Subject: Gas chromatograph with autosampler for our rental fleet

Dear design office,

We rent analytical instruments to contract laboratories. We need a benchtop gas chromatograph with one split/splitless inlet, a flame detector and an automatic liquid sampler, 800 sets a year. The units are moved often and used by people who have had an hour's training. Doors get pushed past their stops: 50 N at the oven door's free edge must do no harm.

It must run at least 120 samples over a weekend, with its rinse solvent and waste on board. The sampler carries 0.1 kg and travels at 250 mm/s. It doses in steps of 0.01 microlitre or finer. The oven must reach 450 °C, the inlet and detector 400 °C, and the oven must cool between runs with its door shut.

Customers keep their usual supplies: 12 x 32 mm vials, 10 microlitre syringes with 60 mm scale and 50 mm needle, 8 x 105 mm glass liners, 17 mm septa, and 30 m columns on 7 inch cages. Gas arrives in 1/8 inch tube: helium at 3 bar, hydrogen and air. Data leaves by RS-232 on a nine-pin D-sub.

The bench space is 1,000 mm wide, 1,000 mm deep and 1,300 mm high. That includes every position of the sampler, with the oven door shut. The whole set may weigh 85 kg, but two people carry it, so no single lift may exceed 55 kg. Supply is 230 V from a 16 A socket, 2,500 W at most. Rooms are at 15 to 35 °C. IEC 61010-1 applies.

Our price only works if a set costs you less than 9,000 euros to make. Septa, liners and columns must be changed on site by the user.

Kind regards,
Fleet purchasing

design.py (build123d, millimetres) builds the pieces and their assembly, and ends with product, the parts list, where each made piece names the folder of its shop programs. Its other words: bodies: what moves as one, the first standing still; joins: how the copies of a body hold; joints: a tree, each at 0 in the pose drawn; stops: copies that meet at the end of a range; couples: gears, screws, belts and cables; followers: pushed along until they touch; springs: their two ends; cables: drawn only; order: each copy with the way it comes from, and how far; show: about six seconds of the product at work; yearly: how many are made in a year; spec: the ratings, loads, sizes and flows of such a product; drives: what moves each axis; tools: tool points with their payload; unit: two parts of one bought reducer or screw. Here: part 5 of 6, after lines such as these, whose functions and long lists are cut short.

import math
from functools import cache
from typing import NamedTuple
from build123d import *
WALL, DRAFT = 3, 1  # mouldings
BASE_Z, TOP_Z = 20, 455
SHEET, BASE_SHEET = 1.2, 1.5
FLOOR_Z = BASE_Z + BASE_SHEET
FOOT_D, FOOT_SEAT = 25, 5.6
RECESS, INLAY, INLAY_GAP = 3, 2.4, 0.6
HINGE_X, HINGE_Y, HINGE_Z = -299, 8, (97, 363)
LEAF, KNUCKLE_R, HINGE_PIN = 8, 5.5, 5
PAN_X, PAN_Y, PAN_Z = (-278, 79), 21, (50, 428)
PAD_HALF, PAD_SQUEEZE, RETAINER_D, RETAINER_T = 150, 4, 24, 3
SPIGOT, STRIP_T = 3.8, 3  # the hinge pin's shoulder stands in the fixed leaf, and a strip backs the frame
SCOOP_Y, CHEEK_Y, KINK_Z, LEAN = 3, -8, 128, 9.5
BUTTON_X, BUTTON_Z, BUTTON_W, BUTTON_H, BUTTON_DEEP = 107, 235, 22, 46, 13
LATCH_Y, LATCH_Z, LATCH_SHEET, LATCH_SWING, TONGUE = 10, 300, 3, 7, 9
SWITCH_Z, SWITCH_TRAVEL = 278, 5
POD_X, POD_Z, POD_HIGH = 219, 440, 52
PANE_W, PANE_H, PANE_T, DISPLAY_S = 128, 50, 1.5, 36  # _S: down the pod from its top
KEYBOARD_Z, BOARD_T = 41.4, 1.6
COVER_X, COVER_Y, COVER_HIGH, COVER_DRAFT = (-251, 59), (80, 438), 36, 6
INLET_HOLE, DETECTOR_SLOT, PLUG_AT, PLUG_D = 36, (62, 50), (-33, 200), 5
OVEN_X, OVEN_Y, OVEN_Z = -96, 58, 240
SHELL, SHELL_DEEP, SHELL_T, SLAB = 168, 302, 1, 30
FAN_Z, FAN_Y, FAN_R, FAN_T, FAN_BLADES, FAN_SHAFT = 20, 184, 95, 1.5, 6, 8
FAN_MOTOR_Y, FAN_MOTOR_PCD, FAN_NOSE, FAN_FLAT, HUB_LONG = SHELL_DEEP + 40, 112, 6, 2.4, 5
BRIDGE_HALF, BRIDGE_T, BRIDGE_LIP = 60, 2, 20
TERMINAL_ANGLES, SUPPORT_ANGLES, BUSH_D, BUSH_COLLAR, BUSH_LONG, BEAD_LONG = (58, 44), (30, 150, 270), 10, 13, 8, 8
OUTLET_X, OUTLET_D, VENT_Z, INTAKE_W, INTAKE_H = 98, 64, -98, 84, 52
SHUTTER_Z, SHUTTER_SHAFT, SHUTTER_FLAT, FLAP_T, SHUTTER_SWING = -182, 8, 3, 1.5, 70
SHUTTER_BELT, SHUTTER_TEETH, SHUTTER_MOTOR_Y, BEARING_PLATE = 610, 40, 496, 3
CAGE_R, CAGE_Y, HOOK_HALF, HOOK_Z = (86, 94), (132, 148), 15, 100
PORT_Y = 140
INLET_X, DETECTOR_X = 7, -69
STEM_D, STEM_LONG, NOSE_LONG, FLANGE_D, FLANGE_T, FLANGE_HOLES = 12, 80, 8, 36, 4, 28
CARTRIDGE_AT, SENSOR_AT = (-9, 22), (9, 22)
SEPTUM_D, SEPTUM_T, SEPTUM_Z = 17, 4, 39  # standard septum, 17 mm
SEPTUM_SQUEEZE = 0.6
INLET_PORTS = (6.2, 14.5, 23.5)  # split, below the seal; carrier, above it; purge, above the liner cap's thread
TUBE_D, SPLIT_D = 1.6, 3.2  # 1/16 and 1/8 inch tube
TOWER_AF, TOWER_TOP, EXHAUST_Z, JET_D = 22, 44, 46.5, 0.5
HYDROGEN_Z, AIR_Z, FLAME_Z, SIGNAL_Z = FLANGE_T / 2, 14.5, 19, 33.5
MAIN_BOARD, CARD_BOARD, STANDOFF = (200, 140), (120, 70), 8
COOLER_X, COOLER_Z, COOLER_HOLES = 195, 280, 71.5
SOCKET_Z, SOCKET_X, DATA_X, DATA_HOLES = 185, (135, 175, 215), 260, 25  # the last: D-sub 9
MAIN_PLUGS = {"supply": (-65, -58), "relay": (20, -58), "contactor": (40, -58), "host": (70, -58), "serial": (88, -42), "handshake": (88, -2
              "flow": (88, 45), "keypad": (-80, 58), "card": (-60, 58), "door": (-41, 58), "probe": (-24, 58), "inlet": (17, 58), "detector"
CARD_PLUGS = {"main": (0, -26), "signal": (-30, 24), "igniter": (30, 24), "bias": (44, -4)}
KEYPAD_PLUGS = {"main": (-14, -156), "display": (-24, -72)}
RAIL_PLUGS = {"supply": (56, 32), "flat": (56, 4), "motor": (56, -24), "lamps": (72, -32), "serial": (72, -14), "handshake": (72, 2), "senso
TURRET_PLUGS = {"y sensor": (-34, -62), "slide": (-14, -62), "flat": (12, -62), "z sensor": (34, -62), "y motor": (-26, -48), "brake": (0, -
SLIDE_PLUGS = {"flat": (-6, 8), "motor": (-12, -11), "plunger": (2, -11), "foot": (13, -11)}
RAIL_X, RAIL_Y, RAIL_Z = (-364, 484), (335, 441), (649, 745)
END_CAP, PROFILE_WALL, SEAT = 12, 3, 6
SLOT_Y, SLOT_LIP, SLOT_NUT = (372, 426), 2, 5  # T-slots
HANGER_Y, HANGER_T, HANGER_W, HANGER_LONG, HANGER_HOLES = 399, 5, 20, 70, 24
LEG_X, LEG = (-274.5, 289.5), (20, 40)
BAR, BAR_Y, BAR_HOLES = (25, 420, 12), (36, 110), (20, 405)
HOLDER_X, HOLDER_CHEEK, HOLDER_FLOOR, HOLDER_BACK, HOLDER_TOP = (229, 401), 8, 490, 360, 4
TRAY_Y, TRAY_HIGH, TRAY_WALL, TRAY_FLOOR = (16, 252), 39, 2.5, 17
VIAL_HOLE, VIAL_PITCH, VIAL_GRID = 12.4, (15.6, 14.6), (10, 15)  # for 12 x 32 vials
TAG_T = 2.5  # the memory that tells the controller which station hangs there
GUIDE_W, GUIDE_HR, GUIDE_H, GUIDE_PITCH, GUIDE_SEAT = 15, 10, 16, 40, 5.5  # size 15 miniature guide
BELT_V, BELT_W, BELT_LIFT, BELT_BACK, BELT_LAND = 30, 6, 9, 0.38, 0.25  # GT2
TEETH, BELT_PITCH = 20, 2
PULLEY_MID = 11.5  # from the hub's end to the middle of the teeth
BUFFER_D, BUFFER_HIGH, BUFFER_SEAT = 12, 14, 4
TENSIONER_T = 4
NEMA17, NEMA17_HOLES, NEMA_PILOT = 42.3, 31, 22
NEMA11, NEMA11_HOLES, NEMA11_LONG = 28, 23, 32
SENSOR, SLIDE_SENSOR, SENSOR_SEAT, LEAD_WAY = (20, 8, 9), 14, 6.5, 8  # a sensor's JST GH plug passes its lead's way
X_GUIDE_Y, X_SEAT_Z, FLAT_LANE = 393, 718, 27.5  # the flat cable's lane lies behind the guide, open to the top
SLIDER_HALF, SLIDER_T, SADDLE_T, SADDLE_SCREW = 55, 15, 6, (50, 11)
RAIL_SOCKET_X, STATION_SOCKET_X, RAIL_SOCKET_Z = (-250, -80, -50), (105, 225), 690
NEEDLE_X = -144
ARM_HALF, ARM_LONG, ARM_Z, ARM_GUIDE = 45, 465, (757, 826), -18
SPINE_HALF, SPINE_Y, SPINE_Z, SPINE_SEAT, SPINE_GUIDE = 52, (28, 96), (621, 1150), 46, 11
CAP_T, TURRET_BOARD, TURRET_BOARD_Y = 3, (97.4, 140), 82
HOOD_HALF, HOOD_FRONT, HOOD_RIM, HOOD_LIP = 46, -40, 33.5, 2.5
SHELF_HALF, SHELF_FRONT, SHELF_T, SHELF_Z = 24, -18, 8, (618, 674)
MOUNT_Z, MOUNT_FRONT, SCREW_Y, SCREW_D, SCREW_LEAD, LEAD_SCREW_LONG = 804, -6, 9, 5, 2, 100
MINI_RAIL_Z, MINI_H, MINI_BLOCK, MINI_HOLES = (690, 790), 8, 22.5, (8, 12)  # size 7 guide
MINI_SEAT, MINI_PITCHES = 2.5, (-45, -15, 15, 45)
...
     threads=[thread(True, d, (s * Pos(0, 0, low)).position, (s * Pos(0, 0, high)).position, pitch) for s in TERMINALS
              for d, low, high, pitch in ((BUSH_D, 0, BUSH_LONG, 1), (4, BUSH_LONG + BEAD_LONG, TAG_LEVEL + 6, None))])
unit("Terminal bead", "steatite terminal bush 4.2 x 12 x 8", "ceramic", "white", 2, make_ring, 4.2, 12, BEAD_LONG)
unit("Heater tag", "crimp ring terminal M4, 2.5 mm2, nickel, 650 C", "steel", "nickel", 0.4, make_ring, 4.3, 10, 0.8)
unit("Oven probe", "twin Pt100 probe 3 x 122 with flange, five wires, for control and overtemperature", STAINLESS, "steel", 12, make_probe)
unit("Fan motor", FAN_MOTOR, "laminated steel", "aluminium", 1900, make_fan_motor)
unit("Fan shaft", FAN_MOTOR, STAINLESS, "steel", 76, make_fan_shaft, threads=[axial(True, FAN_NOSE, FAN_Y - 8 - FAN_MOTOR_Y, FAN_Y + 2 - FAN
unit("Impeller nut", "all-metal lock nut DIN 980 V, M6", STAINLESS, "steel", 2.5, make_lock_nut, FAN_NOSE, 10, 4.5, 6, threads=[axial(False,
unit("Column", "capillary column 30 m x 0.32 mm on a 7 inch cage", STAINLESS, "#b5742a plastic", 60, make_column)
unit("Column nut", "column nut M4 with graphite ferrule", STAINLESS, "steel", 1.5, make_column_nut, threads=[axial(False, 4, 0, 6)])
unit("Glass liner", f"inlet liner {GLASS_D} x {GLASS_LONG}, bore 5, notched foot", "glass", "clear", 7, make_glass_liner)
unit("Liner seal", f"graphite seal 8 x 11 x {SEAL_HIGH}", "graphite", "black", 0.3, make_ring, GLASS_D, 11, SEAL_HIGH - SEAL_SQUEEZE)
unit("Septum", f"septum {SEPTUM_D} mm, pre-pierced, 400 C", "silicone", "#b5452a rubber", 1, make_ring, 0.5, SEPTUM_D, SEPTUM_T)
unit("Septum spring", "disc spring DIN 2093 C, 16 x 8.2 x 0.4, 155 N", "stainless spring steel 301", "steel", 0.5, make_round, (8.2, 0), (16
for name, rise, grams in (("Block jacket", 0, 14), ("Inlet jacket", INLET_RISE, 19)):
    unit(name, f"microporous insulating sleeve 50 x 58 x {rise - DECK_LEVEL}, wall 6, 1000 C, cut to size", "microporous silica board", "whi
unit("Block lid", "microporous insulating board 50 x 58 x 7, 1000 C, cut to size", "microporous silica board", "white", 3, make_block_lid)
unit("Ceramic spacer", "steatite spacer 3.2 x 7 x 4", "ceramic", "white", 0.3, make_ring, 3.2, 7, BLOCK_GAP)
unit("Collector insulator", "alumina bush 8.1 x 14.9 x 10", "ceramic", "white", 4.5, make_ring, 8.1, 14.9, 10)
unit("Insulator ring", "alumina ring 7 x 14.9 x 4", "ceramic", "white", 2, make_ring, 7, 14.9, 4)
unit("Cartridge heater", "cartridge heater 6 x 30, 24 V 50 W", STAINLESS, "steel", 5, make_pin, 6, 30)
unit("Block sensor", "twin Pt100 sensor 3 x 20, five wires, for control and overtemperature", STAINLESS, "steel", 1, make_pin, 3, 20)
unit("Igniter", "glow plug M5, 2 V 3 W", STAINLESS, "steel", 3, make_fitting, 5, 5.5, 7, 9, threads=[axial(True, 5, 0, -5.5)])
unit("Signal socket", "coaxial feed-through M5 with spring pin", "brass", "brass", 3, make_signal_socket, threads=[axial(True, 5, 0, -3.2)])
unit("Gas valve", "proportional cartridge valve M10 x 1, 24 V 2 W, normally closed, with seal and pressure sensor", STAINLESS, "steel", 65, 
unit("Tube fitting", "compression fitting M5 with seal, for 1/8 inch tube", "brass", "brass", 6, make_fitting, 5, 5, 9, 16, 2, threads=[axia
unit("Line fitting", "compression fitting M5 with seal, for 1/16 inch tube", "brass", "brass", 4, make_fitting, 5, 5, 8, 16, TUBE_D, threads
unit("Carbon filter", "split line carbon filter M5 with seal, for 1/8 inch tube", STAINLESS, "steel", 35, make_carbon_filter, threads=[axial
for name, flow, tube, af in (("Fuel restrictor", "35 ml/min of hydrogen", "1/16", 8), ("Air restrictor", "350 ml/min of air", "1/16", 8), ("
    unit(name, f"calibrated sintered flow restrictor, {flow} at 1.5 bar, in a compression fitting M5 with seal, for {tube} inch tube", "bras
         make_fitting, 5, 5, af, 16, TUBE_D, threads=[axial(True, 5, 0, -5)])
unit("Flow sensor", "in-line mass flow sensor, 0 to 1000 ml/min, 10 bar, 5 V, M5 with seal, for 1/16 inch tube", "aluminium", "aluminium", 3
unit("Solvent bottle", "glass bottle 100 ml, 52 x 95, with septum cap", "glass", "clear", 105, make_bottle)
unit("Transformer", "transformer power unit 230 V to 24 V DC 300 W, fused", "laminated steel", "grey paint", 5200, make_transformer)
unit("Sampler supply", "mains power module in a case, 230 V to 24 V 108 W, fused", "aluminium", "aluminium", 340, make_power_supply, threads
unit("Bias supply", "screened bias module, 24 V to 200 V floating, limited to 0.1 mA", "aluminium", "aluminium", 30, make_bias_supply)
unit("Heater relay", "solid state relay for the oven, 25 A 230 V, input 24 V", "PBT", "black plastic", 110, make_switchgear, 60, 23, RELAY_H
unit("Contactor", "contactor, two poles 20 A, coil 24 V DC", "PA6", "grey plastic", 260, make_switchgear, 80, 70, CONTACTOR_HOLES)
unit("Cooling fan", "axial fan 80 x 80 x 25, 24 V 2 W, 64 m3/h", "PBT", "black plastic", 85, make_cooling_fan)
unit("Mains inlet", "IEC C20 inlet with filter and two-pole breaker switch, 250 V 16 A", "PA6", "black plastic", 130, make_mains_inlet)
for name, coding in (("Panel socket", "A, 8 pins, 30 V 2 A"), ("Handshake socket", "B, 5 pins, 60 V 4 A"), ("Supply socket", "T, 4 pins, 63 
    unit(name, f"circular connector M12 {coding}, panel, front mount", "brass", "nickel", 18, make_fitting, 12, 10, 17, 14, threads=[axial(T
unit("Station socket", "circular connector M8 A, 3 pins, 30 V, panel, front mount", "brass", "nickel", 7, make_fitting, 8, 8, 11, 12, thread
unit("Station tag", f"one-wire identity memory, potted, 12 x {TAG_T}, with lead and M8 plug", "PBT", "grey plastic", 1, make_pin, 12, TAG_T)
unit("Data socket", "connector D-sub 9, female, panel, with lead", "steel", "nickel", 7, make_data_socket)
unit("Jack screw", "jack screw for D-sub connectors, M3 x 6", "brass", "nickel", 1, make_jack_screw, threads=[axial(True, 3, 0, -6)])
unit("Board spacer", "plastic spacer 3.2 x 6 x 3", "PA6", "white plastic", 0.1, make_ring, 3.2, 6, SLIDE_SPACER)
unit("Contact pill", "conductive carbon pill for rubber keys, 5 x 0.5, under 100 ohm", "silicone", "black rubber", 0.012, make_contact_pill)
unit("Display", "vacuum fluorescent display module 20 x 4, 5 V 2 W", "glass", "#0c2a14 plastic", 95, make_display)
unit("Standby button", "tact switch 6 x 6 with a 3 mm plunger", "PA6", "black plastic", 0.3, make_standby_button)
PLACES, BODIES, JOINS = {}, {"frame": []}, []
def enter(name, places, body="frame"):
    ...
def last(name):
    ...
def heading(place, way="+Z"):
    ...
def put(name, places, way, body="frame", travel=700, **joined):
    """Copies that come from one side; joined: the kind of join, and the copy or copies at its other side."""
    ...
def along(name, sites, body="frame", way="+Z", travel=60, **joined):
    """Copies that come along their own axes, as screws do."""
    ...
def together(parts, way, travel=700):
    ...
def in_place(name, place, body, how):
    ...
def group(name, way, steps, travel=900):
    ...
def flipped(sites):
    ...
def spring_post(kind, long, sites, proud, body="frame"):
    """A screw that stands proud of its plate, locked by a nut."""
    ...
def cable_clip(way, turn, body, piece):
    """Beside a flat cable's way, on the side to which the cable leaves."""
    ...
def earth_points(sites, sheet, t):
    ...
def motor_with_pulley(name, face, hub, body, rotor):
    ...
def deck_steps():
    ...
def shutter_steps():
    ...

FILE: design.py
def shutter_motor_steps():
    face = OVEN * SHUTTER_MOTOR
    return (put("Shutter bracket", OVEN, "-Y") + along(screw("Button", 4, 8), SHUTTER_BRACKET_SCREWS)
            + group("shutter motor", "+X", motor_with_pulley("Motor", face, SHUTTER_HUB, "frame", "shutter rotor"), 60)
            + along(screw("Cap", 3, 6), within(face, grid(NEMA17_HOLES, NEMA17_HOLES, BEARING_PLATE))))


def shutter_belt_step():
    """It is slipped over the pulleys"""
    lean = math.degrees(math.atan2(SHUTTER_MOTOR.position.Z - SHUTTER_Z, SHUTTER_Y - SHUTTER_MOTOR_Y))
    return in_place("Shutter belt", OVEN * SHUTTER_MOTOR * Pos(0, 0, SHUTTER_HUB + PULLEY_MID) * Rot(0, 0, lean), "frame", "wound")


def heater_steps():
    ends = within(OVEN, TERMINALS)
    return (put("Oven heater", OVEN, "-Y") + along("Bush nut", ends) + along("Terminal bead", sunk(ends, -BUSH_LONG)) + along("Nut M4", sunk(ends, -BUSH_LONG - BEAD_LONG))
            + along("Heater tag", sunk(ends, -TAG_LEVEL)) + along("Nut M4", sunk(ends, -TAG_LEVEL - 0.8)))


def oven_steps():
    motor, hook = OVEN * FAN * Pos(0, 0, FAN_MOTOR_Y), HOOK_Z - math.sqrt(CAGE_R[0] ** 2 - HOOK_HALF ** 2)
    turned_over = OVEN * Rot(0, 180, 0)
    return (put("Oven shell", OVEN, "+Z") + earth_points(within(OVEN, OVEN_EARTH), "Oven shell-1", SHELL_T)
            + along(clinch_nut(4), flipped(sunk(within(OVEN, MOTOR_BRACKET_SCREWS), BRIDGE_T + SHELL_T)), press="Oven shell-1") + put("Oven floor", OVEN, "-Y") + along(SHEET_SCREW, within(OVEN, FLOOR_SCREWS))
            + put("Rear slab", OVEN, "+Z") + put("Top slab", turned_over, "+Z") + put("Side slab", [OVEN, turned_over], "+Z")
            + group("liner", "-Y", put("Oven rim", OVEN, "+Y") + put("Liner wrap", OVEN, "+Y", weld="Oven rim-1")
                    + put("Liner side", [OVEN, turned_over], "+Y", weld=["Liner wrap-1", "Oven rim-1"])
                    + put("Intake duct", OVEN, "+Y", weld="Liner wrap-1") + put("Heater support", within(OVEN, SUPPORTS), "-Y", weld="Liner wrap-1"))
            + along(SHEET_SCREW, within(OVEN, RIM_SCREWS)) + put("Top slab", OVEN, "+Z") + shutter_steps() + heater_steps()
            + put("Oven probe", OVEN * PROBE, "+Y") + along(SHEET_SCREW, within(OVEN, PROBE_SCREW))
            + group("motor bracket", "+Y", put("Motor bracket", OVEN, "+Y") + along(clinch_nut(5), flipped(sunk(within(OVEN, FAN_SCREWS), 5)), travel=20, press="Motor bracket-1"))
            + along(screw("Cap", 4, 8), within(OVEN, MOTOR_BRACKET_SCREWS))
            + together([("Fan motor", motor, "frame"), ("Fan shaft", motor, "fan")], "+Y") + along(screw("Cap", 5, 10), within(OVEN, FAN_SCREWS))
            + put("Impeller hub", OVEN * FAN * Pos(0, 0, FAN_Y + FAN_T), "-Y", "fan") + put("Impeller", OVEN * FAN * Pos(0, 0, FAN_Y), "-Y", "fan")
            + along("Impeller nut", flipped([OVEN * FAN * Pos(0, 0, FAN_Y)]), "fan")
            + group("baffle", "-Y", put("Baffle", OVEN, "-Y") + put("Column hanger", OVEN, "-Y", weld="Baffle-1")) + along(SHEET_SCREW, within(OVEN, BAFFLE_SCREWS))
            + [{"put": put("Column", OVEN * site(0, CAGE_Y[0], hook, "+Y"), "-Y", rests="Column hanger-1")[0]["put"], "path": [[0, 0, 12], [0, -400, 0]]}]
            + group("deck", "+Z", deck_steps()) + along(SHEET_SCREW, within(OVEN, DECK_SCREWS))
            + put("Column nut", [port * Pos(0, 0, -STEM_LONG - NOSE_LONG) for port in (INLET, DETECTOR)], "-Z", travel=30))


def door_steps():
    knuckles = [Pos(HINGE_X, HINGE_Y, z) for z in HINGE_Z]
    return (put("Door pan", HOME, "-Y", "door") + along(clinch_nut(4), flipped(sunk(RETAINERS, OVEN_Y - PAN_Y)), "door", press="Door pan-1")
            + put("Door leaf", knuckles, "-Y", "door") + along(screw("Cap", 4, 8), DOOR_LEAF_SCREWS, "door")
            + [s for k, knuckle in enumerate(sunk(knuckles, LEAF)) for s in group(
                f"fixed leaf {k + 1}", "-Z", put("Fixed leaf", knuckle, "+Z") + along("Stop pin", [knuckle * DOOR_STOP], press=last("Fixed leaf")), 60)] + along("Hinge pin", sunk(knuckles, SPIGOT))
            + put("Striker", HOME, "+Y", "door") + along(SHEET_SCREW, STRIKER_SCREWS, "door")
            + put("Door skin", DOOR, "-Y", "door") + along(SHEET_SCREW, DOOR_SCREWS, "door") + put("Door inlay", DOOR, "-Y", "door", glue="Door skin-1")
            + put("Door pad", OVEN, "+Y", "door") + put("Pad retainer", RETAINERS, "+Y", "door") + along(screw("Countersunk", 4, 45), sunk(RETAINERS, -RETAINER_T), "door"))


LATCH_SPRING = Pos(LEVER_X - 6, LATCH_POSTS[1].position.Y, LATCH_POSTS[1].position.Z + 1.5)


def latch_steps():
    return (put("Latch bracket", HOME, "+X") + spring_post("Button", 16, LATCH_POSTS[1:], BRACKET_X - LATCH_POSTS[1].position.X)
            + group("latch lever", "-X", put("Latch lever", HOME, "-X", "latch") + spring_post("Button", 12, LATCH_POSTS[:1], LEVER_X - LATCH_POSTS[0].position.X, "latch")
                    + put("Release button", site(BUTTON_X, LATCH_Y - 6, BUTTON_Z, "-Y"), "-Y", "latch", glue="Latch lever-1"))
            + along("Latch pivot", [site(BRACKET_X, LATCH_Y, LATCH_Z, "-X")]) + along("Lock nut M4", [site(BRACKET_X + LATCH_SHEET, LATCH_Y, LATCH_Z, "+X")])
            + [{"put": enter("Latch spring", [LATCH_SPRING]), "path": [[0, -12, 0], [-80, 0, 0]]}])


def fascia_steps():
    back, lean, mat = heading(POD, "-Z"), math.cos(math.radians(LEAN)), POD * Pos(0, 0, KEYBOARD_Z + BOARD_T)
    pod = (put("Pod", POD, back) + put("Pane", POD * Pos(0, -DISPLAY_S, POD_HIGH - PANE_T), heading(POD), glue="Pod-1")
           + group("key mat", back, put("Key mat", mat, back) + put("Contact pill", within(mat, PILLS), back, overmould="Key mat-1"))
           + put("Keypad board", POD * Pos(0, 0, KEYBOARD_Z), back)
           + put("Display", POD * Pos(0, -DISPLAY_S, DISPLAY_Z), back)
           + along(screw("Tapping", 2.9, 6.5), within(POD, flipped(sunk(KEYBOARD_BOSSES + DISPLAY_BOSSES, BOARD_T)))))
    seats = sunk(POD_BOSSES[:1], WALL * lean) + sunk(POD_BOSSES[1:], (WALL + INLAY) * lean)
    return (put("Fascia", FASCIA, "-Y") + put("Fascia inlay", FASCIA, "-Y", glue="Fascia-1") + group("pod", heading(POD), pod)
            + along(screw("Tapping", 3.5, 16), within(POD, flipped(seats)), travel=40))


# At the three rear and the three front ports. The carrier's valve holds the total flow that its sensor reads, and the split's valve the inlet's pressure.
# Each other valve holds a pressure before a restrictor, and so sets a flow.
GAS_FITTINGS = (("Tube fitting", "Tube fitting", "Purge restrictor", "Carbon filter", "Flow sensor", "Line fitting"),  # split, carrier, purge
                ("Tube fitting", "Tube fitting", "Tube fitting", "Fuel restrictor", "Fuel restrictor", "Air restrictor"))  # hydrogen, make-up, air


def rear_steps():
    steps = (put("Rear panel", HOME, "+Y") + earth_points(REAR_EARTH, "Rear panel-1", SHEET) + put("Mains inlet", MAINS, "+Y") + along(SHEET_SCREW, MAINS_SCREWS)
             + put("Cooling fan", COOLER, "-Y") + along(screw("Button", 4, 30), COOLER_SCREWS) + along("Nut M4", within(COOLER, grid(COOLER_HOLES, COOLER_HOLES, 25)))
             + [s for name, place in zip(("Panel socket", "Handshake socket", "Supply socket"), SOCKETS) for s in along(name, [place])] + along("Socket nut", flipped(sunk(SOCKETS, SHEET)))
             + put("Data socket", DATA, "-Y") + along("Jack screw", JACK_SCREWS) + along("Nut M3", flipped(sunk(JACK_SCREWS, SHEET + 1)))
             + along("Exhaust grille", GRILLES) + along(SHEET_SCREW, [g * s for g in GRILLES for s in GRILLE_HOLES]) + shutter_motor_steps())
    for k, (frame, fittings) in enumerate(zip(MANIFOLDS, GAS_FITTINGS)):
        steps += group(f"gas module {k + 1}", "-Y", put("Manifold", frame, "-Y") + along("Gas valve", [frame * Pos(x, 0, 0) for x in CHANNELS])
                       + [s for name, port in zip(fittings, GAS_IN + GAS_OUT) for s in along(name, [frame * port])])
        steps += along(screw("Cap", 4, 8), within(frame, MANIFOLD_SCREWS))
    return steps


def body_steps():
    return (put("Base pan", HOME, "+Z")
            + along(clinch_nut(5), sunk(FEET, -BASE_SHEET) + flipped(sunk(within(TRANSFORMER, TRANSFORMER_HOLES), 2 + BASE_SHEET)), press="Base pan-1")
            + earth_points(BASE_EARTHS, "Base pan-1", BASE_SHEET)
            + along("Rubber foot", flipped(FEET)) + along(screw("Cap", 5, 10), flipped(sunk(FEET, FOOT_SEAT)))
            + put("Exhaust duct", [OVEN * Pos(x, 0, 0) for x in both(OUTLET_X)], "+Z") + along(SHEET_SCREW, within(OVEN, DUCT_SCREWS))
            + [{"group": "oven", "steps": oven_steps()}, {"put": ["@oven"], "path": [[0, -10, 0], [0, 0, 900]]}] + along(SHEET_SCREW, within(OVEN, OVEN_FEET))
            + put("Front frame", HOME, "-Y") + along(SHEET_SCREW, FRAME_TO_BASE) + put("Door sill", HOME, "-Y") + along(SHEET_SCREW, SILL_SCREWS)
            + group("bulkhead", "+Z", put("Bulkhead", HOME, "+X") + along("Standoff", sunk(BOARD_POSTS, STANDOFF), way="-Z", press="Bulkhead-1")
                    + along("Grommet", WIRE_WAYS + GAS_WAY) + together([("Door switch", DOOR_SWITCH, "frame"), ("Switch plunger", DOOR_SWITCH, "door switch")], "-X")
                    + along(screw("Tapping", 2.9, 6.5), SWITCH_SCREWS))
            + along(SHEET_SCREW, BULKHEAD_TO_BASE + FRAME_TO_BULKHEAD)
            + group("column panel", "+Z", put("Column panel", HOME, "+X") + along("Grommet", KEYPAD_WAY)) + along(SHEET_SCREW, COLUMN_TO_BASE + COLUMN_TO_BULKHEAD)
            + group("door", "-Y", door_steps()) + [{"put": enter("Hinge strip", [HOME]), "path": [[0, 60, 0], [-200, 0, 0]]}] + along(screw("Cap", 4, 12), FIXED_LEAF_SCREWS)
            + group("latch", "+X", latch_steps()) + along(SHEET_SCREW, BRACKET_SCREWS, travel=120)
            + group("fascia", "-Y", fascia_steps()) + along(SHEET_SCREW, FASCIA_SCREWS)
            + put("Heater relay", RELAY, "+Z") + put("Contactor", CONTACTOR, "+Z") + along(SHEET_SCREW, within(RELAY, RELAY_HOLES) + within(CONTACTOR, CONTACTOR_HOLES), travel=120)
            + put("Sampler supply", SUPPLY, "+Z") + along(screw("Button", 3, 5), within(SUPPLY, SUPPLY_HOLES))
            + put("Transformer", TRANSFORMER, "+Z") + along(screw("Cap", 5, 8), within(TRANSFORMER, TRANSFORMER_HOLES), travel=150)
            + put("Bias supply", BIAS, "+X") + along(SHEET_SCREW, within(BIAS, BIAS_HOLES))
            + put("Main board", MAIN, "+X") + put("Detector card", CARD, "+X") + along(screw("Button", 3, 6), sunk(BOARD_POSTS, -BOARD_T))
            + group("gas shelf", "+X", put("Gas shelf", HOME, "+X") + along("Grommet", VALVE_WAY)) + along(SHEET_SCREW, SHELF_TO_BULKHEAD)
            + group("rear panel", "+Y", rear_steps()) + along(SHEET_SCREW, REAR_TO_BASE + REAR_TO_BULKHEAD + REAR_TO_SHELF) + shutter_belt_step()
            + [s for name, way, bolts in zip(("Left beam", "Right beam"), ("-X", "+X"), BAR_SCREWS) for s in group(
                name.lower(), way, put(name, HOME, way) + along(clinch_nut(5), flipped(sunk(bolts, BAR[2] + 2 * SHEET)), press=f"{name}-1"))]
            + put("Left panel", HOME, "-X") + put("Right panel", HOME, "+X") + along(SHEET_SCREW, LEFT_SCREWS + RIGHT_SCREWS)
            + group("top cover", "+Z", put("Top cover", HOME, "+Z") + along(stud(10), COVER_STUDS, way="-Z", press="Top cover-1")) + along(SHEET_SCREW, TOP_SCREWS)
            + group("deck cover", "+Z", put("Deck cover", Pos(0, 0, TOP_Z), "+Z", rests="Top cover-1") + put("Cover plug", Pos(*PLUG_AT, TOP_Z + COVER_HIGH), "+Z", press="Deck cover-1")
                    + put("Hot mark", [Pos(x, PORT_Y - 38, TOP_Z + COVER_HIGH) for x in (INLET_X, DETECTOR_X)], "+Z", glue="Deck cover-1")))


def axis_steps(name, carrier, rider):
    """Guide, drive and sensor of a belt axis on its profile."""
    axis, rotor, idler = AXES[name], f"{name.lower()} rotor", f"{name.lower()} idler"
    toward_motor, toward_idler = heading(axis.frame, "+X"), heading(axis.frame, "-X")
    steps = along(f"{name} guide", axis.guide(), carrier) + along(screw("Cap", 3, 10), axis.guide_screws(GUIDE_SEAT), carrier)
    for place in axis.blocks():
        steps += put("Guide block", place, toward_motor, rider, 900)
    return (steps + along("Buffer", axis.buffers(), carrier) + along(screw("Cap", 3, 10), axis.buffers(BUFFER_SEAT), carrier)
            + along("Sensor", axis.sensor(), carrier) + along(screw("Cap", 3, 12), sunk(axis.sensor(), -SENSOR_SEAT), carrier)
            + along("Lead bush", axis.wire_ways(), carrier, travel=12, press=f"{PROFILES[name]}-1")
            + group(f"{name} motor", toward_motor, motor_with_pulley("Motor" if name == "Y" else f"{name} motor", axis.motor(), SEAT + BELT_LIFT - PULLEY_MID, carrier, rotor))
            + along(screw("Cap", 3, 10), axis.motor_screws(), carrier)
            + group(f"{name} idler", toward_idler if name == "X" else heading(axis.frame), put("Tensioner", axis.idler(), heading(axis.frame), carrier)
                    + together([("Idler stud", axis.idler(), carrier), ("Idler", axis.idler(), idler)], heading(axis.frame)))
            + along(screw("Cap", 3, 10), axis.tensioner_screws(TENSIONER_T), carrier))


def carriage_steps(name, carrier, rider, plate):
    """The belt's ends are pressed into the clamp while its groove lies open; then the carriage closes it, and the idler is drawn tight."""
    axis = AXES[name]
    return (along("Belt clamp", [axis.clamp()], rider) + in_place(f"{name} belt", axis.idler() * Pos(0, 0, BELT_LIFT), carrier, "threaded")
            + group(f"{name} carriage", heading(axis.frame), plate) + along(screw("Cap", 3, 6), axis.block_screws(), rider) + along(screw("Tapping", 2.9, 9.5), axis.clamp_screws(), rider))


SHELVES = [TURRET * Pos(0, 0, z) for z in SHELF_Z]
FOOT_RODS = [TURRET * Pos(x, 0, FOOT_Z[1]) for x in both(ROD_X)]
BALANCE_SPRING = TURRET * Pos(BALANCE_X, SPINE_SEAT - 11.5, BALANCE_Z[0] + 1.5)


def slide_steps():
    return (put("Slide plate", TURRET, "-Y", "slide") + cable_clip(TURRET * SLIDE_WAY[0], 90, "slide", "Slide plate")
            + put("Shelf", SHELVES, "-Y", "slide") + along(screw("Cap", 3, 10), [s * p for s in SHELVES for p in SHELF_SCREWS], "slide")
            + along("Plunger guide", [TURRET * MINI * Pos(sum(MINI_RAIL_Z) / 2, 0, 0)], "slide") + along(screw("Cap", 2, 8), within(TURRET, sunk(MINI_SCREWS, -MINI_SEAT)), "slide")
            + put("Plunger carriage", TURRET * MINI * Pos(PLUNGER_Z, 0, 0), "+Z", "plunger") + along(screw("Cap", 3, 6), within(TURRET, PLUNGER_STOPS), "slide")
            + along("Slide sensor", within(TURRET, SLIDE_SENSORS), "slide") + along(screw("Cap", 3, 12), within(TURRET, sunk(SLIDE_SENSORS, -SENSOR_SEAT)), "slide")
            + along(screw("Cap", 3, 20), within(TURRET, BALANCE_POSTS[:1]), "slide") + along("Lock nut M3", within(TURRET, flipped(sunk(BALANCE_POSTS[:1], 14))), "slide")
            + group("foot", "-Z", put("Needle foot", TURRET, "-Z", "foot") + put("Foot rod", FOOT_RODS, "+Z", "foot", press="Needle foot-1")
                    + put("Rod clip", [s * Rot(0, 0, 90) for s in sunk(FOOT_RODS, 0.6)], "-Y", "foot") + put("Foot spring", sunk(FOOT_RODS, FOOT_Z[1] - FOOT_Z[2]), "+Z", "foot"))
            + put("Rod clip", [s * Pos(0, 0, SHELF_Z[1] + SHELF_T - FOOT_Z[1]) * Rot(0, 0, 90) for s in FOOT_RODS], "-Y", "foot")
            + [{"group": "syringe", "steps": put("Plunger slider", TURRET, "+Z", "plunger") + put("Button grip", TURRET * Pos(0, 0, PLUNGER_FOOT - 0.5), "-Z", "plunger")
                + along(screw("Cap", 2, 5), within(TURRET, GRIP_SCREW), "plunger") + together([("Syringe", TURRET, "slide"), ("Syringe plunger", TURRET, "plunger")], "-Y")},
               {"put": ["@syringe"], "path": [[0, 0, FOOT_Z[2] - TIP_Z + 0.5], [0, -200, 0]]}]
            + put("Syringe latch", SHELVES[1] * Pos(0, 0, SHELF_T), "-Y", "slide") + along("Thumb screw M3", within(SHELVES[1], LATCH_SCREWS), "slide")
            + along(screw("Cap", 2, 25), within(TURRET, PLUNGER_SCREWS), "plunger"))


def turret_steps():
    motor, cover = TURRET * PLUNGER_MOTOR, TURRET * site(0, HOOD_RIM, 0, "-Y")
    nut = TURRET * Pos(0, SCREW_Y, PLUNGER_FOOT + PLUNGER_BLOCK[2])
    posts = within(TURRET * SLIDE_BOARD_AT, SLIDE_BOARD_HOLES)
    JOINS.append(["Lead nut-1", "Plunger slider-1", "press"])
    steps = (group("spine", "-Y", put("Spine", TURRET, "-Y", "arm") + along("Spine grommet", within(TURRET, SPINE_WAYS[1:]), "arm") + cable_clip(TURRET * SPINE_WAYS[0], -90, "arm", "Spine"))
             + along(screw("Cap", 4, 12), within(TURRET, SPINE_SCREWS), "arm", travel=100)
             + axis_steps("Z", "arm", "slide") + carriage_steps("Z", "arm", "slide", slide_steps())
             + put("Balance spring", BALANCE_SPRING, "+Z", "arm") + spring_post("Cap", 20, within(TURRET, BALANCE_POSTS[1:]), SPINE_SEAT - BALANCE_POSTS[1].position.Y, "arm")
             + group("plunger drive", "+Z", put("Motor mount", TURRET, "+Z", "slide")
                     + together([("Plunger motor", motor, "slide"), ("Lead screw", motor, "lead screw"), ("Lead nut", nut, "plunger")], "+Z")
                     + along(screw("Cap", 2.5, 12), within(motor, grid(NEMA11_HOLES, NEMA11_HOLES, SHELF_T)), "slide"))
             + along(screw("Cap", 3, 35), within(TURRET, MOUNT_SCREWS), "slide") + along(screw("Set", 3, 6), within(TURRET, sunk(NUT_SCREW, 0.45)), "plunger")
             + along("Board spacer", sunk(posts, SLIDE_SPACER), "slide") + along("Slide board", [TURRET * SLIDE_BOARD_AT], "slide") + along(screw("Cap", 3, 10), sunk(posts, -BOARD_T), "slide")
             + put("Turret board", TURRET_BOARD_AT, "-Z", "arm") + along(screw("Button", 3, 16), within(TURRET, TURRET_PIN), "arm")
             + put("Syringe cover", cover, "-Z", "arm") + put("Turret hood", cover, "+Z", "arm") + put("Cover catch", TURRET, "+X", "arm", glue="Spine-1"))
    for cap in (TURRET * Pos(0, 0, SPINE_Z[0]) * Rot(0, 180, 0), TURRET * Pos(0, 0, SPINE_Z[1])):
        steps += along("Spine cap", [cap], "arm") + along(screw("Countersunk", 4, 12), [cap * Pos(x, y, CAP_T) for x, y in SPINE_PORTS], "arm")
    return steps


def arm_steps():
    cap = ARM * site(0, ARM_LONG, 0, "+Y", 180)
    return (put("Cross arm", ARM, "+Z", "arm") + cable_clip(ARM * ARM_WAY[0], 90, "arm", "Cross arm") + axis_steps("Y", "arm", "carriage")
            + carriage_steps("Y", "arm", "carriage", put("Saddle", CARRIAGE, "-Z", "carriage") + cable_clip(CARRIAGE * SADDLE_WAY[0], -90, "carriage", "Saddle")
                             + cable_clip(*flipped(within(CARRIAGE, sunk(SADDLE_WAY, SADDLE_T))), 180, "carriage", "Saddle"))
            + along("Arm cap", [cap], "arm") + along(screw("Button", 4, 12), [cap * Pos(x, z, CAP_T) for x, z in ARM_PORTS], "arm") + turret_steps())


def hung(name, x):
    plate = hanger(x)
    return put(name, plate, "-Z") + put("Hanger plate", plate, "+Z") + along(screw("Countersunk", 5, 12), within(plate, HANGER_SCREWS))


def rail_bolts(xs, long, under=0):
    return along(screw("Cap", 5, long), [site(x, y, HUNG_Z - under, "-Z") for x in xs for y in SLOT_Y], travel=40)

def sampler_steps():
    hangers = (*LEG_X, STATION_HANGER, WASH_HANGER)
    steps = put("Rail", HOME, "+Z") + cable_clip(RAIL_WAY[0], 180, "frame", "Rail")
    for x in sorted(hangers + HOLDER_HANGERS):
        steps += put("Slot nut", [Pos(x, y, RAIL_Z[0] + SLOT_LIP) for y in SLOT_Y], "+X", travel=900)
    for name, place in zip(("Supply socket", "Panel socket", "Handshake socket"), RAIL_SOCKETS):
        steps += along(name, [place])
    steps += (along("Station socket", STATION_SOCKETS) + axis_steps("X", "frame", "carriage")
              + carriage_steps("X", "frame", "carriage", put("X slider", CARRIAGE, "+Z", "carriage")
                               + along("Dowel", within(CARRIAGE, sunk(SADDLE_DOWELS, 16)), "carriage", press="X slider-1"))
              + put("Rail board", RAIL_BOARD_AT, "+X") + along(screw("Button", 3, 25), RAIL_PIN))
    lamps = within(END_CAPS[1], sunk(CAP_LAMPS, 3.3))
    steps += (along("End cap", END_CAPS[:1]) + group("end cap", "+X", along("End cap", END_CAPS[1:]) + along("Status lamp", lamps[:2], way="-Z", travel=20, glue="End cap-2")
                                                    + along("Standby button", lamps[2:], way="-Z", travel=20, glue="End cap-2"))
              + along(screw("Cap", 4, 12), [cap * s for cap in END_CAPS for s in CAP_SEATS]))
    for k, x in enumerate(LEG_X):
        steps += group(f"leg {k + 1}", "-Z", hung("Leg", x))
    steps += (group("station", "-Z", hung("Station post", STATION_HANGER)) + group("wash block", "-Z", hung("Wash block", WASH_HANGER) + along("Station tag", STATION_TAGS[:1], glue="Wash block-1"))
              + rail_bolts(hangers, 12)
              + group("station box", "-Y", put("Station box", HOME, "-Y") + put("Station rack", HOME, "+Z", weld="Station box-1") + put("Station front", HOME, "-Y", weld="Station box-1"))
              + along("Thumb screw M4", STATION_SCREWS)
              + put("Wash arm", HOME, "-X", travel=60) + put("Wash rack", HOME, "+Z") + along(screw("Countersunk", 4, 16), WASH_BLOCK_SCREWS + RACK_SCREWS)
              + put("Foot bar", [Pos(x, y, TOP_Z) for x, y in zip(LEG_X, BAR_Y)], "-Z")
              + along(screw("Countersunk", 5, 20), [site(x, HANGER_Y + y, TOP_Z, "-Z") for x in LEG_X for y in both(HANGER_HOLES / 2)]))
    return steps


def holder_steps():
    cheeks = ["Holder cheek-1", "Holder cheek-2"]
    return (put("Holder top", HOME, "+Z") + put("Holder cheek", [Pos(x, 0, 0) for x in (HOLDER_X[0], HOLDER_X[1] - HOLDER_CHEEK)], "-Z", weld="Holder top-1")
            + put("Holder panel", HOME, "-Y", weld=cheeks + ["Holder top-1"]) + along(stud(20), within(TRAY, TRAY_PINS), way="-Z", press="Holder panel-1")
            + along("Station tag", STATION_TAGS[1:], glue="Holder panel-1") + put("Hanger plate", [hanger(x) for x in HOLDER_HANGERS], "+Z"))


ORDER = (body_steps() + group("sampler", "+Z", sampler_steps()) + along(screw("Countersunk", 5, 20), BAR_SCREWS[0] + BAR_SCREWS[1])
         + group("tray holder", "-Y", holder_steps()) + rail_bolts(HOLDER_HANGERS, 16, HOLDER_TOP) + put("Solvent bottle", BOTTLES, "+Z", rests="Station box-1")
         + group("arm", "+Z", arm_steps()) + along(screw("Cap", 4, 16), within(CARRIAGE, SADDLE_SCREWS), "carriage", travel=100)
         + group("tray", "+Z", put("Tray", TRAY, "+Z", rests="Holder panel-1") + put("Tray floor", TRAY, "-Z")
                 + along(screw("Tapping", 2.9, 6.5), within(TRAY, flipped(sunk(TRAY_BOSSES, 1))))))


def copies(name):
    piece = MAKERS[name]()
    return [place * piece for place in PLACES[name]]


CABLES = []


def cable(d, finish, *route):
    """Along straight runs with round corners. A body's name in the route says who carries the points after it."""
    body, points, through = "frame", [], []
    for item in route:
        if isinstance(item, str):
            body = item
        else:
            points.append((body, Vector(*item)))
    for k, (body, point) in enumerate(points):
        legs = [b[1] - a[1] for a, b in zip(points[max(k - 1, 0):k + 1], points[max(k - 1, 0) + 1:k + 2])]
        ease = min(4 * d + 2, *(leg.length * 0.48 for leg in legs)) if len(legs) == 2 else 0
        for leg, side in zip(legs, (-1, 1)):
            through.append([body, [round(v, 1) for v in point + leg.normalized() * (side * ease)], [round(v, 3) for v in leg.normalized()]])
    CABLES.append({"d": d, "finish": finish, "through": through})


def pair(d, finish, *route):
    """Two cores side by side."""
    for side in both(0.4 * d):
        cable(d, finish, *[item if isinstance(item, str) else [v + side for v in item] for item in route])


def spot(frame, *at):
    return tuple((frame * Pos(*at)).position)


def plug(frame, at, rise=24, level=BOARD_T):
    """From a board's plug, square off the board."""
    return [spot(frame, *at, level), spot(frame, *at, level + rise)]


def to_oven(way, seat, count=8, reach=26):
    """Through a grommet of the bulkhead, each lead in its own seat."""
    u, v = 6.5 * math.cos(2 * math.pi * seat / count), 6.5 * math.sin(2 * math.pi * seat / count)
    return [spot(way, u, v, -reach - 2 * seat), spot(way, u, v, reach)]


BROWN, BLUE, EARTH, BLACK, LEAD, RIBBON = "#6b4020 plastic", "#2a55a8 plastic", "#7aa52a plastic", "black rubber", "#8d8f8a plastic", "#c9782a plastic"
GLASS_BRAID = "white glass fibre fabric"
HEATER_ENDS = [spot(OVEN * s, 0, -5, TAG_LEVEL + 0.4) for s in TERMINALS]
POWER_WAY = WIRE_WAYS[1]

# Mains
cable(3.4, BROWN, spot(MAINS, -8, -18, -45), (242, 520, 98), (190, 480, 125), (135, 480, 125), spot(CONTACTOR, -12, 22, 70 + 30), spot(CONTACTOR, -12, 22, 70))
cable(3.4, BLUE, spot(MAINS, 8, -18, -45), (258, 520, 98), (200, 472, 118), spot(CONTACTOR, 12, 22, 96), spot(CONTACTOR, 12, 22, 70))
cable(3.4, EARTH, spot(MAINS, 0, 20, -45), (250, 520, 60), (230, 520, 26), (222, 545, 24), spot(BASE_EARTHS[0], 5, 0, BASE_SHEET + 2))
cable(3.4, EARTH, spot(BASE_EARTHS[1], 0, 5, BASE_SHEET + 2), spot(BASE_EARTHS[1], 0, 30, BASE_SHEET + 3), spot(REAR_EARTH[0], 0, -40, SHEET + 3), spot(REAR_EARTH[0], 0, -5, SHEET + 2))
cable(3.4, EARTH, spot(BASE_EARTHS[1], -5, 0, BASE_SHEET + 2), (132, 545, 24), (132, 520, 300), *to_oven(POWER_WAY, 7, reach=40),
      spot(OVEN * OVEN_EARTH[0], 0, 40, SHELL_T + 8), spot(OVEN * OVEN_EARTH[0], 0, 5, SHELL_T + 2))
cable(3.4, BROWN, spot(CONTACTOR, -12, -22, 70), spot(CONTACTOR, -12, -22, 96), spot(RELAY, -12, 20, 96), spot(RELAY, -12, 20, 23))
for start, seat, end in (([spot(RELAY, 12, 20, 23), spot(RELAY, 12, 20, 130)], 3, HEATER_ENDS[1]), ([spot(CONTACTOR, 12, -22, 70), spot(CONTACTOR, 12, -22, 130)], 5, HEATER_ENDS[0])):
    cable(3.4, GLASS_BRAID, *start, *to_oven(POWER_WAY, seat, reach=44), (end[0] + 20, 420, 380 + seat), (end[0], end[1], 380 + seat), end)
cable(5, BLACK, spot(CONTACTOR, 0, -22, 70), spot(CONTACTOR, 0, -22, 140), *to_oven(POWER_WAY, 0, reach=60), (OVEN_X, 490, 310), (OVEN_X, 490, 260), spot(OVEN * FAN, 0, 0, FAN_MOTOR_Y + 47))
cable(5, BLACK, spot(MAINS, -8, 0, -45), (242, 500, 80), (242, 300, 120), spot(TRANSFORMER, 27, 20, 98.5))
cable(5, BLACK, spot(MAINS, 8, 0, -45), (258, 525, 80), spot(SUPPLY, 25, 57, 58.5), spot(SUPPLY, 25, 57, 16))

# 24 V and signals in the body
cable(6, BLACK, spot(TRANSFORMER, -15, -15, 112), spot(TRANSFORMER, -15, -15, 150.5), *plug(MAIN, MAIN_PLUGS["supply"], 40)[::-1])
cable(5, BLACK, spot(SUPPLY, -25, 57, 16), spot(SUPPLY, -25, 57, SOCKET_Z - FLOOR_Z), spot(SOCKETS[2], 0, 0, -10))
pair(1.5, LEAD, *plug(MAIN, MAIN_PLUGS["relay"]), spot(RELAY, -12, -20, 70), spot(RELAY, -12, -20, 23))
pair(1.5, LEAD, *plug(MAIN, MAIN_PLUGS["contactor"], 36), (112, 450, 130), spot(CONTACTOR, -12, 0, 95), spot(CONTACTOR, -12, 0, 70))  # bends above its Mini-Fit plug
for name, socket in zip(("serial", "handshake"), SOCKETS):
    cable(4, LEAD, *plug(MAIN, MAIN_PLUGS[name]), (112, 500, SOCKET_Z + 20), spot(socket, 0, 0, -50), spot(socket, 0, 0, -10))
cable(4, LEAD, *plug(MAIN, MAIN_PLUGS["host"]), (150, 330, 200), (DATA_X, 480, 200), spot(DATA, 0, 0, -50), spot(DATA, 0, 0, -12))
pair(1.5, LEAD, *plug(MAIN, MAIN_PLUGS["cooler"]), (112, 500, 250), spot(COOLER, -36, -20, 50), spot(COOLER, -36, -20, 25))
pair(1, RIBBON, *plug(MAIN, MAIN_PLUGS["card"], 20), *plug(CARD, CARD_PLUGS["main"], 20)[::-1])
pair(1, RIBBON, *plug(MAIN, MAIN_PLUGS["keypad"], 30), spot(KEYPAD_WAY[0], 0, 0, -40), spot(KEYPAD_WAY[0], 0, 0, 20), (205, 10, 309), *plug(POD, KEYPAD_PLUGS["main"], -20, KEYBOARD_Z)[::-1])
pair(1, RIBBON, *plug(POD, KEYPAD_PLUGS["display"], -18, KEYBOARD_Z), *plug(POD, (KEYPAD_PLUGS["display"][0], -DISPLAY_S), -14, DISPLAY_Z - BOARD_T)[::-1])
for seat, valve in enumerate([frame * Pos(x, 0) for frame in MANIFOLDS for x in CHANNELS]):
    cable(2.5, LEAD, *plug(MAIN, MAIN_PLUGS["valves"]), (150, 370, 380), *to_oven(VALVE_WAY[0], seat)[::-1], spot(valve, 0, -50, 24), spot(valve, 0, -10, 24))
cable(2.5, LEAD, *plug(MAIN, MAIN_PLUGS["flow"]), (150, 370, 380), *to_oven(VALVE_WAY[0], 6)[::-1], spot(MANIFOLDS[0] * GAS_OUT[1], 0, 34, 26), spot(MANIFOLDS[0] * GAS_OUT[1], 0, 9, 26))
cable(4, LEAD, *plug(MAIN, MAIN_PLUGS["shutters"]), *to_oven(POWER_WAY, 2), (0, 540, 340), spot(OVEN * SHUTTER_MOTOR, 0, -70, -20), spot(OVEN * SHUTTER_MOTOR, 0, -NEMA17 / 2, -20))
cable(2.2, GLASS_BRAID, *plug(MAIN, MAIN_PLUGS["probe"]), *to_oven(WIRE_WAYS[0], 2), spot(OVEN * PROBE, 0, 0, 45), spot(OVEN * PROBE, 0, 0, 14))
pair(1.5, LEAD, *plug(MAIN, MAIN_PLUGS["door"]), *to_oven(WIRE_WAYS[0], 3, reach=18), (66, 330, 424), (79.5, 100, 424), (79.5, 100, SWITCH_Z), spot(DOOR_SWITCH, 0, 0, -20))
for name, port, seats in (("inlet", INLET, (4, 5)), ("detector", DETECTOR, (6, 7))):
    for (x, y), side, seat, way, d in ((CARTRIDGE_AT, -1.5, seats[0], 6, 1.5), (CARTRIDGE_AT, 1.5, seats[0], 7, 1.5), (SENSOR_AT, 0, seats[1], 3, 2.2)):  # way: of the JST XH plug
        cable(d, GLASS_BRAID, *plug(MAIN * Pos(2.5 * (way - 4), 0), MAIN_PLUGS[name]), *to_oven(WIRE_WAYS[0] * Pos(side / 2, 0), seat),
              *[spot(port, x + side, *at) for at in ((110, -22), (60, 14), (y, 14), (y, 0))])
pair(1.2, LEAD, *plug(CARD, CARD_PLUGS["bias"], 26), *plug(BIAS, (0, -8), 20, 13)[::-1])
cable(2.5, BLACK, *plug(CARD, CARD_PLUGS["signal"], 38), *plug(BIAS, (-12, 4), 32, 13)[::-1])
cable(2.5, BLACK, *plug(BIAS, (12, 4), 20, 13), *to_oven(WIRE_WAYS[0], 0), spot(DETECTOR, 36, 130, -15), spot(DETECTOR, 36, 50, 25), spot(DETECTOR, 36, 0, SIGNAL_Z), spot(DETECTOR, TOWER_AF / 2 + 10, 0, SIGNAL_Z))
pair(1.5, GLASS_BRAID, *plug(CARD, CARD_PLUGS["igniter"]), *to_oven(WIRE_WAYS[0], 1), spot(DETECTOR, -38, 120, -20), spot(DETECTOR, -38, 0, FLAME_Z), spot(DETECTOR, -TOWER_AF / 2 - 9, 0, FLAME_Z))

# Gas: split, carrier and purge lines to the inlet; hydrogen, make-up and air to the detector; the column's two ends.
GAS_ENDS = [[spot(INLET, 0, 120, -20 + 4 * k), spot(INLET, 0, 70, z), spot(INLET, 0, 9 + k // 2, z)] for k, z in enumerate(INLET_PORTS)]
GAS_ENDS += [[spot(DETECTOR, x, 90, -30), spot(DETECTOR, x, 50, HYDROGEN_Z), spot(DETECTOR, x, FLANGE_D / 2, HYDROGEN_Z)] for x in both(0.4)]
GAS_ENDS += [[spot(DETECTOR, 29, 120, -20), spot(DETECTOR, 29, 0, AIR_Z), spot(DETECTOR, TOWER_AF / 2, 0, AIR_Z)]]
for seat, (outlet, end) in enumerate(zip([frame * s for frame in MANIFOLDS for s in GAS_OUT], GAS_ENDS)):
    tip = {0: 70, 1: 48}.get(seat, 16)  # past the carbon filter and the flow sensor
    cable(TUBE_D if seat else SPLIT_D, "steel", spot(outlet, 0, 0, tip), spot(outlet, 0, 0, tip + 20), *to_oven(GAS_WAY[0], seat, 6, 18), (end[0][0], 440, 436), *end)
for port, side in ((INLET, 1), (DETECTOR, -1)):
    cable(0.5, "#b5742a plastic", spot(port, 0, 0, -STEM_LONG - NOSE_LONG - 4), spot(port, 0, 0, -125), spot(OVEN, side * 104, 120, 60), spot(OVEN, side * 91, 140, 15))

# The leads that hang behind the rail
for socket, end, *droop in (
        (RAIL_SOCKETS[0], SOCKETS[2], (-275, 490, 620), (-310, 490, 520), (-335, 520, 427), (-335, 700, 330), (170, 720, 330)),
        (RAIL_SOCKETS[1], SOCKETS[0], (-76, 490, 643), (-50, 520, 569), (-30, 615, 471), (90, 680, 300)),
        (RAIL_SOCKETS[2], SOCKETS[1], (-50, 490, 643), (15, 530, 563), (65, 615, 470), (130, 680, 300))):
    cable(5, LEAD, spot(socket, 0, 0, 14), spot(socket, 0, 0, 55), *droop, spot(end, 0, 0, 70), spot(end, 0, 0, 14))

for socket, tag, *droop in zip(STATION_SOCKETS, STATION_TAGS, ((112, 478, 655), (218, 478, 650)), ((138, 470, 618), (222, 462, 614))):  # the stations' tags
    cable(3, LEAD, spot(socket, 0, 0, 12), spot(socket, 0, 0, 37), *droop, (tag.position.X, 450, tag.position.Z), spot(tag, 0, 0, TAG_T))
    cable(1.5, LEAD, spot(socket, 0, 0, -8), spot(socket, 0, 0, -22), *plug(RAIL_BOARD_AT, RAIL_PLUGS["stations"], 26)[::-1])

# In the rail
for name, socket, lane in zip(("supply", "serial", "handshake"), RAIL_SOCKETS, (395, 402, 409)):
    cable(4, LEAD, spot(socket, 0, 0, -10), (socket.position.X, lane - 14, RAIL_SOCKET_Z), (socket.position.X + 60, lane - 14, 680 + lane % 20), *plug(RAIL_BOARD_AT, RAIL_PLUGS[name], 28)[::-1])
cable(4, LEAD, spot(X.motor(), -NEMA17 / 2, 0, -40), (250, 355, 690), *plug(RAIL_BOARD_AT, RAIL_PLUGS["motor"])[::-1])
for seat, ways in zip(within(END_CAPS[1], CAP_LAMPS), ((1, 3), (2, 3), (4, 5))):  # the ways of the JST XH plug; the lamps share their return
    for leg, way in zip(both(1.25), ways):
        cable(0.8, LEAD, *plug(RAIL_BOARD_AT * Pos(0, 2.5 * (way - 3)), RAIL_PLUGS["lamps"], 18 + 2 * way), spot(seat, 2 * leg, 0, -26), spot(seat, leg, 0, -6.5))


def sensor_lead(axis):
    return [spot(axis.sensor()[0], SENSOR[0] / 2, 0, 7), spot(axis.wire_ways()[0], 0, 0, 7), spot(axis.wire_ways()[0], 0, 0, -18)]


cable(1.5, LEAD, *sensor_lead(X), (-290, 405, 702), (200, 372, 702), *plug(RAIL_BOARD_AT, RAIL_PLUGS["sensor"], 30)[::-1])

# The flat cables that roll beside the guides, and the leads of arm and turret
SPINE_LANE, RAIL_LANE = PORT_Y + TURRET_BOARD_Y - 20, X_GUIDE_Y + FLAT_LANE
pair(0.5, RIBBON, *plug(RAIL_BOARD_AT, RAIL_PLUGS["flat"], 30), spot(RAIL_WAY[0], 0, 0, -18), spot(RAIL_WAY[0], 0, 0, 1.5), spot(RAIL_WAY[0], -28, 0, 1.5),
      "carriage", (-235, RAIL_LANE, 719.5), (-235, RAIL_LANE, 740), (-200, RAIL_LANE, 740), spot(CARRIAGE * SADDLE_WAY[0], -40, 0, -SADDLE_T - 1.5),
      spot(CARRIAGE * SADDLE_WAY[0], 0, 0, -SADDLE_T - 1.5), spot(CARRIAGE * SADDLE_WAY[0], 0, 0, 1.5),
      spot(CARRIAGE * SADDLE_WAY[0], 0, -28, 1.5), "arm", (-116, 340, 756.5), (-116, 340, 769.5), spot(ARM * ARM_WAY[0], 0, 0, 1.5), spot(ARM * ARM_WAY[0], 0, 0, -20),
      (NEEDLE_X + 4, 300, 800), (NEEDLE_X + 4, SPINE_LANE, 800), *plug(TURRET_BOARD_AT, TURRET_PLUGS["flat"], 20)[::-1])

cable(4, LEAD, "arm", spot(Y.motor(), -NEMA17 / 2, 0, -32), (NEEDLE_X, 300, 804), (NEEDLE_X, SPINE_LANE, 804), *plug(TURRET_BOARD_AT, TURRET_PLUGS["y motor"], 20)[::-1])
cable(1.5, LEAD, "arm", *sensor_lead(Y), (-174, 600, 795), (NEEDLE_X - 4, 300, 798), (NEEDLE_X - 4, SPINE_LANE, 798), *plug(TURRET_BOARD_AT, TURRET_PLUGS["y sensor"], 24)[::-1])
cable(4, LEAD, "arm", spot(Z.motor(), -NEMA17 / 2, 0, -32), (-130, SPINE_LANE + 10, 900), (-108, SPINE_LANE, 790), *plug(TURRET_BOARD_AT, TURRET_PLUGS["z motor"], 20)[::-1])
cable(2, LEAD, "arm", spot(Z.motor(), -NEMA17 / 2, 4, -58), (-167, 250, 1070), (-167, SPINE_LANE + 5, 1070), (-160, SPINE_LANE + 5, 800), *plug(TURRET_BOARD_AT, TURRET_PLUGS["brake"], 15)[::-1])
cable(1.5, LEAD, "arm", *sensor_lead(Z), (-115, SPINE_LANE, 900), *plug(TURRET_BOARD_AT, TURRET_PLUGS["z sensor"], 24)[::-1])
SLIDE_JUNCTION = TURRET * SLIDE_BOARD_AT
pair(0.5, RIBBON, "arm", *plug(TURRET_BOARD_AT, TURRET_PLUGS["slide"], 26), spot(TURRET * SPINE_WAYS[0], 0, -150, -10), spot(TURRET * SPINE_WAYS[0], 0, 0, -12), spot(TURRET * SPINE_WAYS[0], 0, 0, 1.5),
     spot(TURRET * SPINE_WAYS[0], 0, -28, 1.5), "slide", (-180.5, 184.5, 790), (-175, 171.5, 790), spot(TURRET * SLIDE_WAY[0], 0, 0, 1.5), spot(TURRET * SLIDE_WAY[0], 0, 0, -22),
     *plug(SLIDE_JUNCTION, SLIDE_PLUGS["flat"], 12)[::-1])
pair(1.4, BLACK, "slide", *plug(SLIDE_JUNCTION, SLIDE_PLUGS["motor"], 14), spot(TURRET, -28, 6, 856), spot(TURRET * PLUNGER_MOTOR, -28, 0, -24), spot(TURRET * PLUNGER_MOTOR, -NEMA11 / 2, 0, -24))
for name, sensor, lane in zip(("plunger", "foot"), within(TURRET, SLIDE_SENSORS), both(23)):
    cable(1.2, BLACK, "slide", *plug(SLIDE_JUNCTION, SLIDE_PLUGS[name], 14), spot(TURRET, lane, 6, 850), spot(TURRET, lane, 6, 790), *plug(sensor, (5, 0), 9, SENSOR[2])[::-1])


def joint(name, kind, on, moves, at, axis, span=None, **more):
    return {"name": name, "type": kind, "on": on, "moves": moves, "at": list(at), "axis": list(axis), **({"range": list(span)} if span else {}), **more}


def spinning(name, on, place):
    return joint(name, "hinge", on, name, place.position, heading(place))


def nearest(name, place):
    return f"{name}-{min(range(len(PLACES[name])), key=lambda k: (PLACES[name][k].position - place.position).length) + 1}"


DEGREES_A_MM = 360 / (TEETH * BELT_PITCH)
BELT_DRIVES = (("X", "frame", "carriage", "+X", -1, 43), ("Y", "carriage", "arm", "+Y", -1, 33), ("Z", "arm", "slide", "+Z", 1, 33))  # the last two: the pulley's sense, peak N
TRAVEL_HEIGHT, VIAL_DEPTH, INLET_DEPTH = 90, 21, 47  # the last puts the needle's tip 14 down the inlet's block
VIAL = (TRAY * Pos(-VIAL_PITCH[0] / 2, -2 * VIAL_PITCH[1])).position
ON_TRAY, ON_INLET = HOLDER_FLOOR + TRAY_HIGH - FOOT_Z[0], BLOCK_TOP + SEPTUM_Z + SEPTUM_T - SEPTUM_SQUEEZE + 7 - FOOT_Z[0]  # where the foot lands
FIRST = {"y": {"after": {"z": TRAVEL_HEIGHT}}, "z": {"after": {"x": INLET_X - NEEDLE_X, "foot": FOOT_TRAVEL}}}  # the needle rises before it travels, and goes right down only at the inlet, which pushes the foot up
JOINTS, STOPS, COUPLES, DRIVES = [], [], [], []
for name, on, moves, way, sense, peak in BELT_DRIVES:
    axis, key, motor = AXES[name], name.lower(), "Motor" if name == "Y" else f"{name} motor"
    carrier, span = moves if name == "Y" else on, sorted(sense * end for end in AXES[name].travel)
    JOINTS += [joint(key, "slide", on, moves, axis.clamp().position, WAYS[way], span, **FIRST.get(key, {})), spinning(f"{key} rotor", carrier, axis.motor()), spinning(f"{key} idler", carrier, axis.idler())]
    STOPS += [{"joint": key, "at": sense * end, "between": [nearest("Guide block", carriage), nearest("Buffer", buffer)]} for end, carriage, buffer in zip(axis.travel, axis.blocks(), axis.buffers())]
    COUPLES += [{"follows": f"{key} rotor", "drive": key, "ratio": sense * DEGREES_A_MM, "between": [nearest("Pulley", axis.motor()), nearest("Belt clamp", axis.clamp())], "belt": f"{name} belt-1"},
                {"follows": f"{key} idler", "drive": f"{key} rotor", "between": [nearest("Idler", axis.idler()), nearest("Pulley", axis.motor())], "belt": f"{name} belt-1"}]
    DRIVES += [{"joint": key, "by": [nearest(motor, axis.motor()), nearest(f"{motor} shaft", axis.motor())], "rated": 26, "peak": peak, "speed": 250}]

if __name__ == "__main__":
    assembly = Compound(children=[
        *copies("Base pan"),  # Base pan
        *copies("Clinch nut M5"),  # Clinch nut M5
        *copies("Stud M4x12"),  # Stud M4x12
        *copies("Earth tag"),  # Earth tag
        *copies("Toothed washer"),  # Toothed washer
        *copies("Nut M4"),  # Nut M4
        *copies("Rubber foot"),  # Rubber foot
        *copies("Cap screw M5x10"),  # Cap screw M5x10
        *copies("Exhaust duct"),  # Exhaust duct
        *copies("Tapping screw 3.5x9.5"),  # Tapping screw 3.5x9.5
        *copies("Oven shell"),  # Oven shell
        *copies("Clinch nut M4"),  # Clinch nut M4
        *copies("Oven floor"),  # Oven floor
        *copies("Rear slab"),  # Rear slab
        *copies("Top slab"),  # Top slab
        *copies("Side slab"),  # Side slab
        *copies("Oven rim"),  # Oven rim
        *copies("Liner wrap"),  # Liner wrap
        *copies("Liner side"),  # Liner side
        *copies("Intake duct"),  # Intake duct
        *copies("Heater support"),  # Heater support
        *copies("Bearing plate"),  # Bearing plate
        *copies("Shutter bush"),  # Shutter bush
        *copies("Shutter shaft"),  # Shutter shaft
        *copies("Shaft retainer"),  # Shaft retainer
        *copies("Outlet flap"),  # Outlet flap
        *copies("Intake flap"),  # Intake flap
        *copies("Button screw M3x8"),  # Button screw M3x8
        *copies("Shutter pulley"),  # Shutter pulley
        *copies("Set screw M3x5"),  # Set screw M3x5
        *copies("Oven heater"),  # Oven heater
        *copies("Bush nut"),  # Bush nut
        *copies("Terminal bead"),  # Terminal bead
        *copies("Heater tag"),  # Heater tag
        *copies("Oven probe"),  # Oven probe
        *copies("Motor bracket"),  # Motor bracket
        *copies("Cap screw M4x8"),  # Cap screw M4x8
        *copies("Fan motor"),  # Fan motor
        *copies("Fan shaft"),  # Fan shaft
        *copies("Impeller hub"),  # Impeller hub
        *copies("Impeller"),  # Impeller
        *copies("Impeller nut"),  # Impeller nut
        *copies("Baffle"),  # Baffle
        *copies("Column hanger"),  # Column hanger
        *copies("Column"),  # Column
        *copies("Deck"),  # Deck
        *copies("Clinch nut M3"),  # Clinch nut M3
        *copies("Deck handle"),  # Deck handle
        *copies("Ceramic spacer"),  # Ceramic spacer
        *copies("Inlet block"),  # Inlet block
        *copies("Cartridge heater"),  # Cartridge heater
        *copies("Block sensor"),  # Block sensor
        *copies("Cap screw M3x12"),  # Cap screw M3x12
        *copies("Inlet jacket"),  # Inlet jacket
        *copies("Inlet body"),  # Inlet body
        *copies("Stem sleeve"),  # Stem sleeve
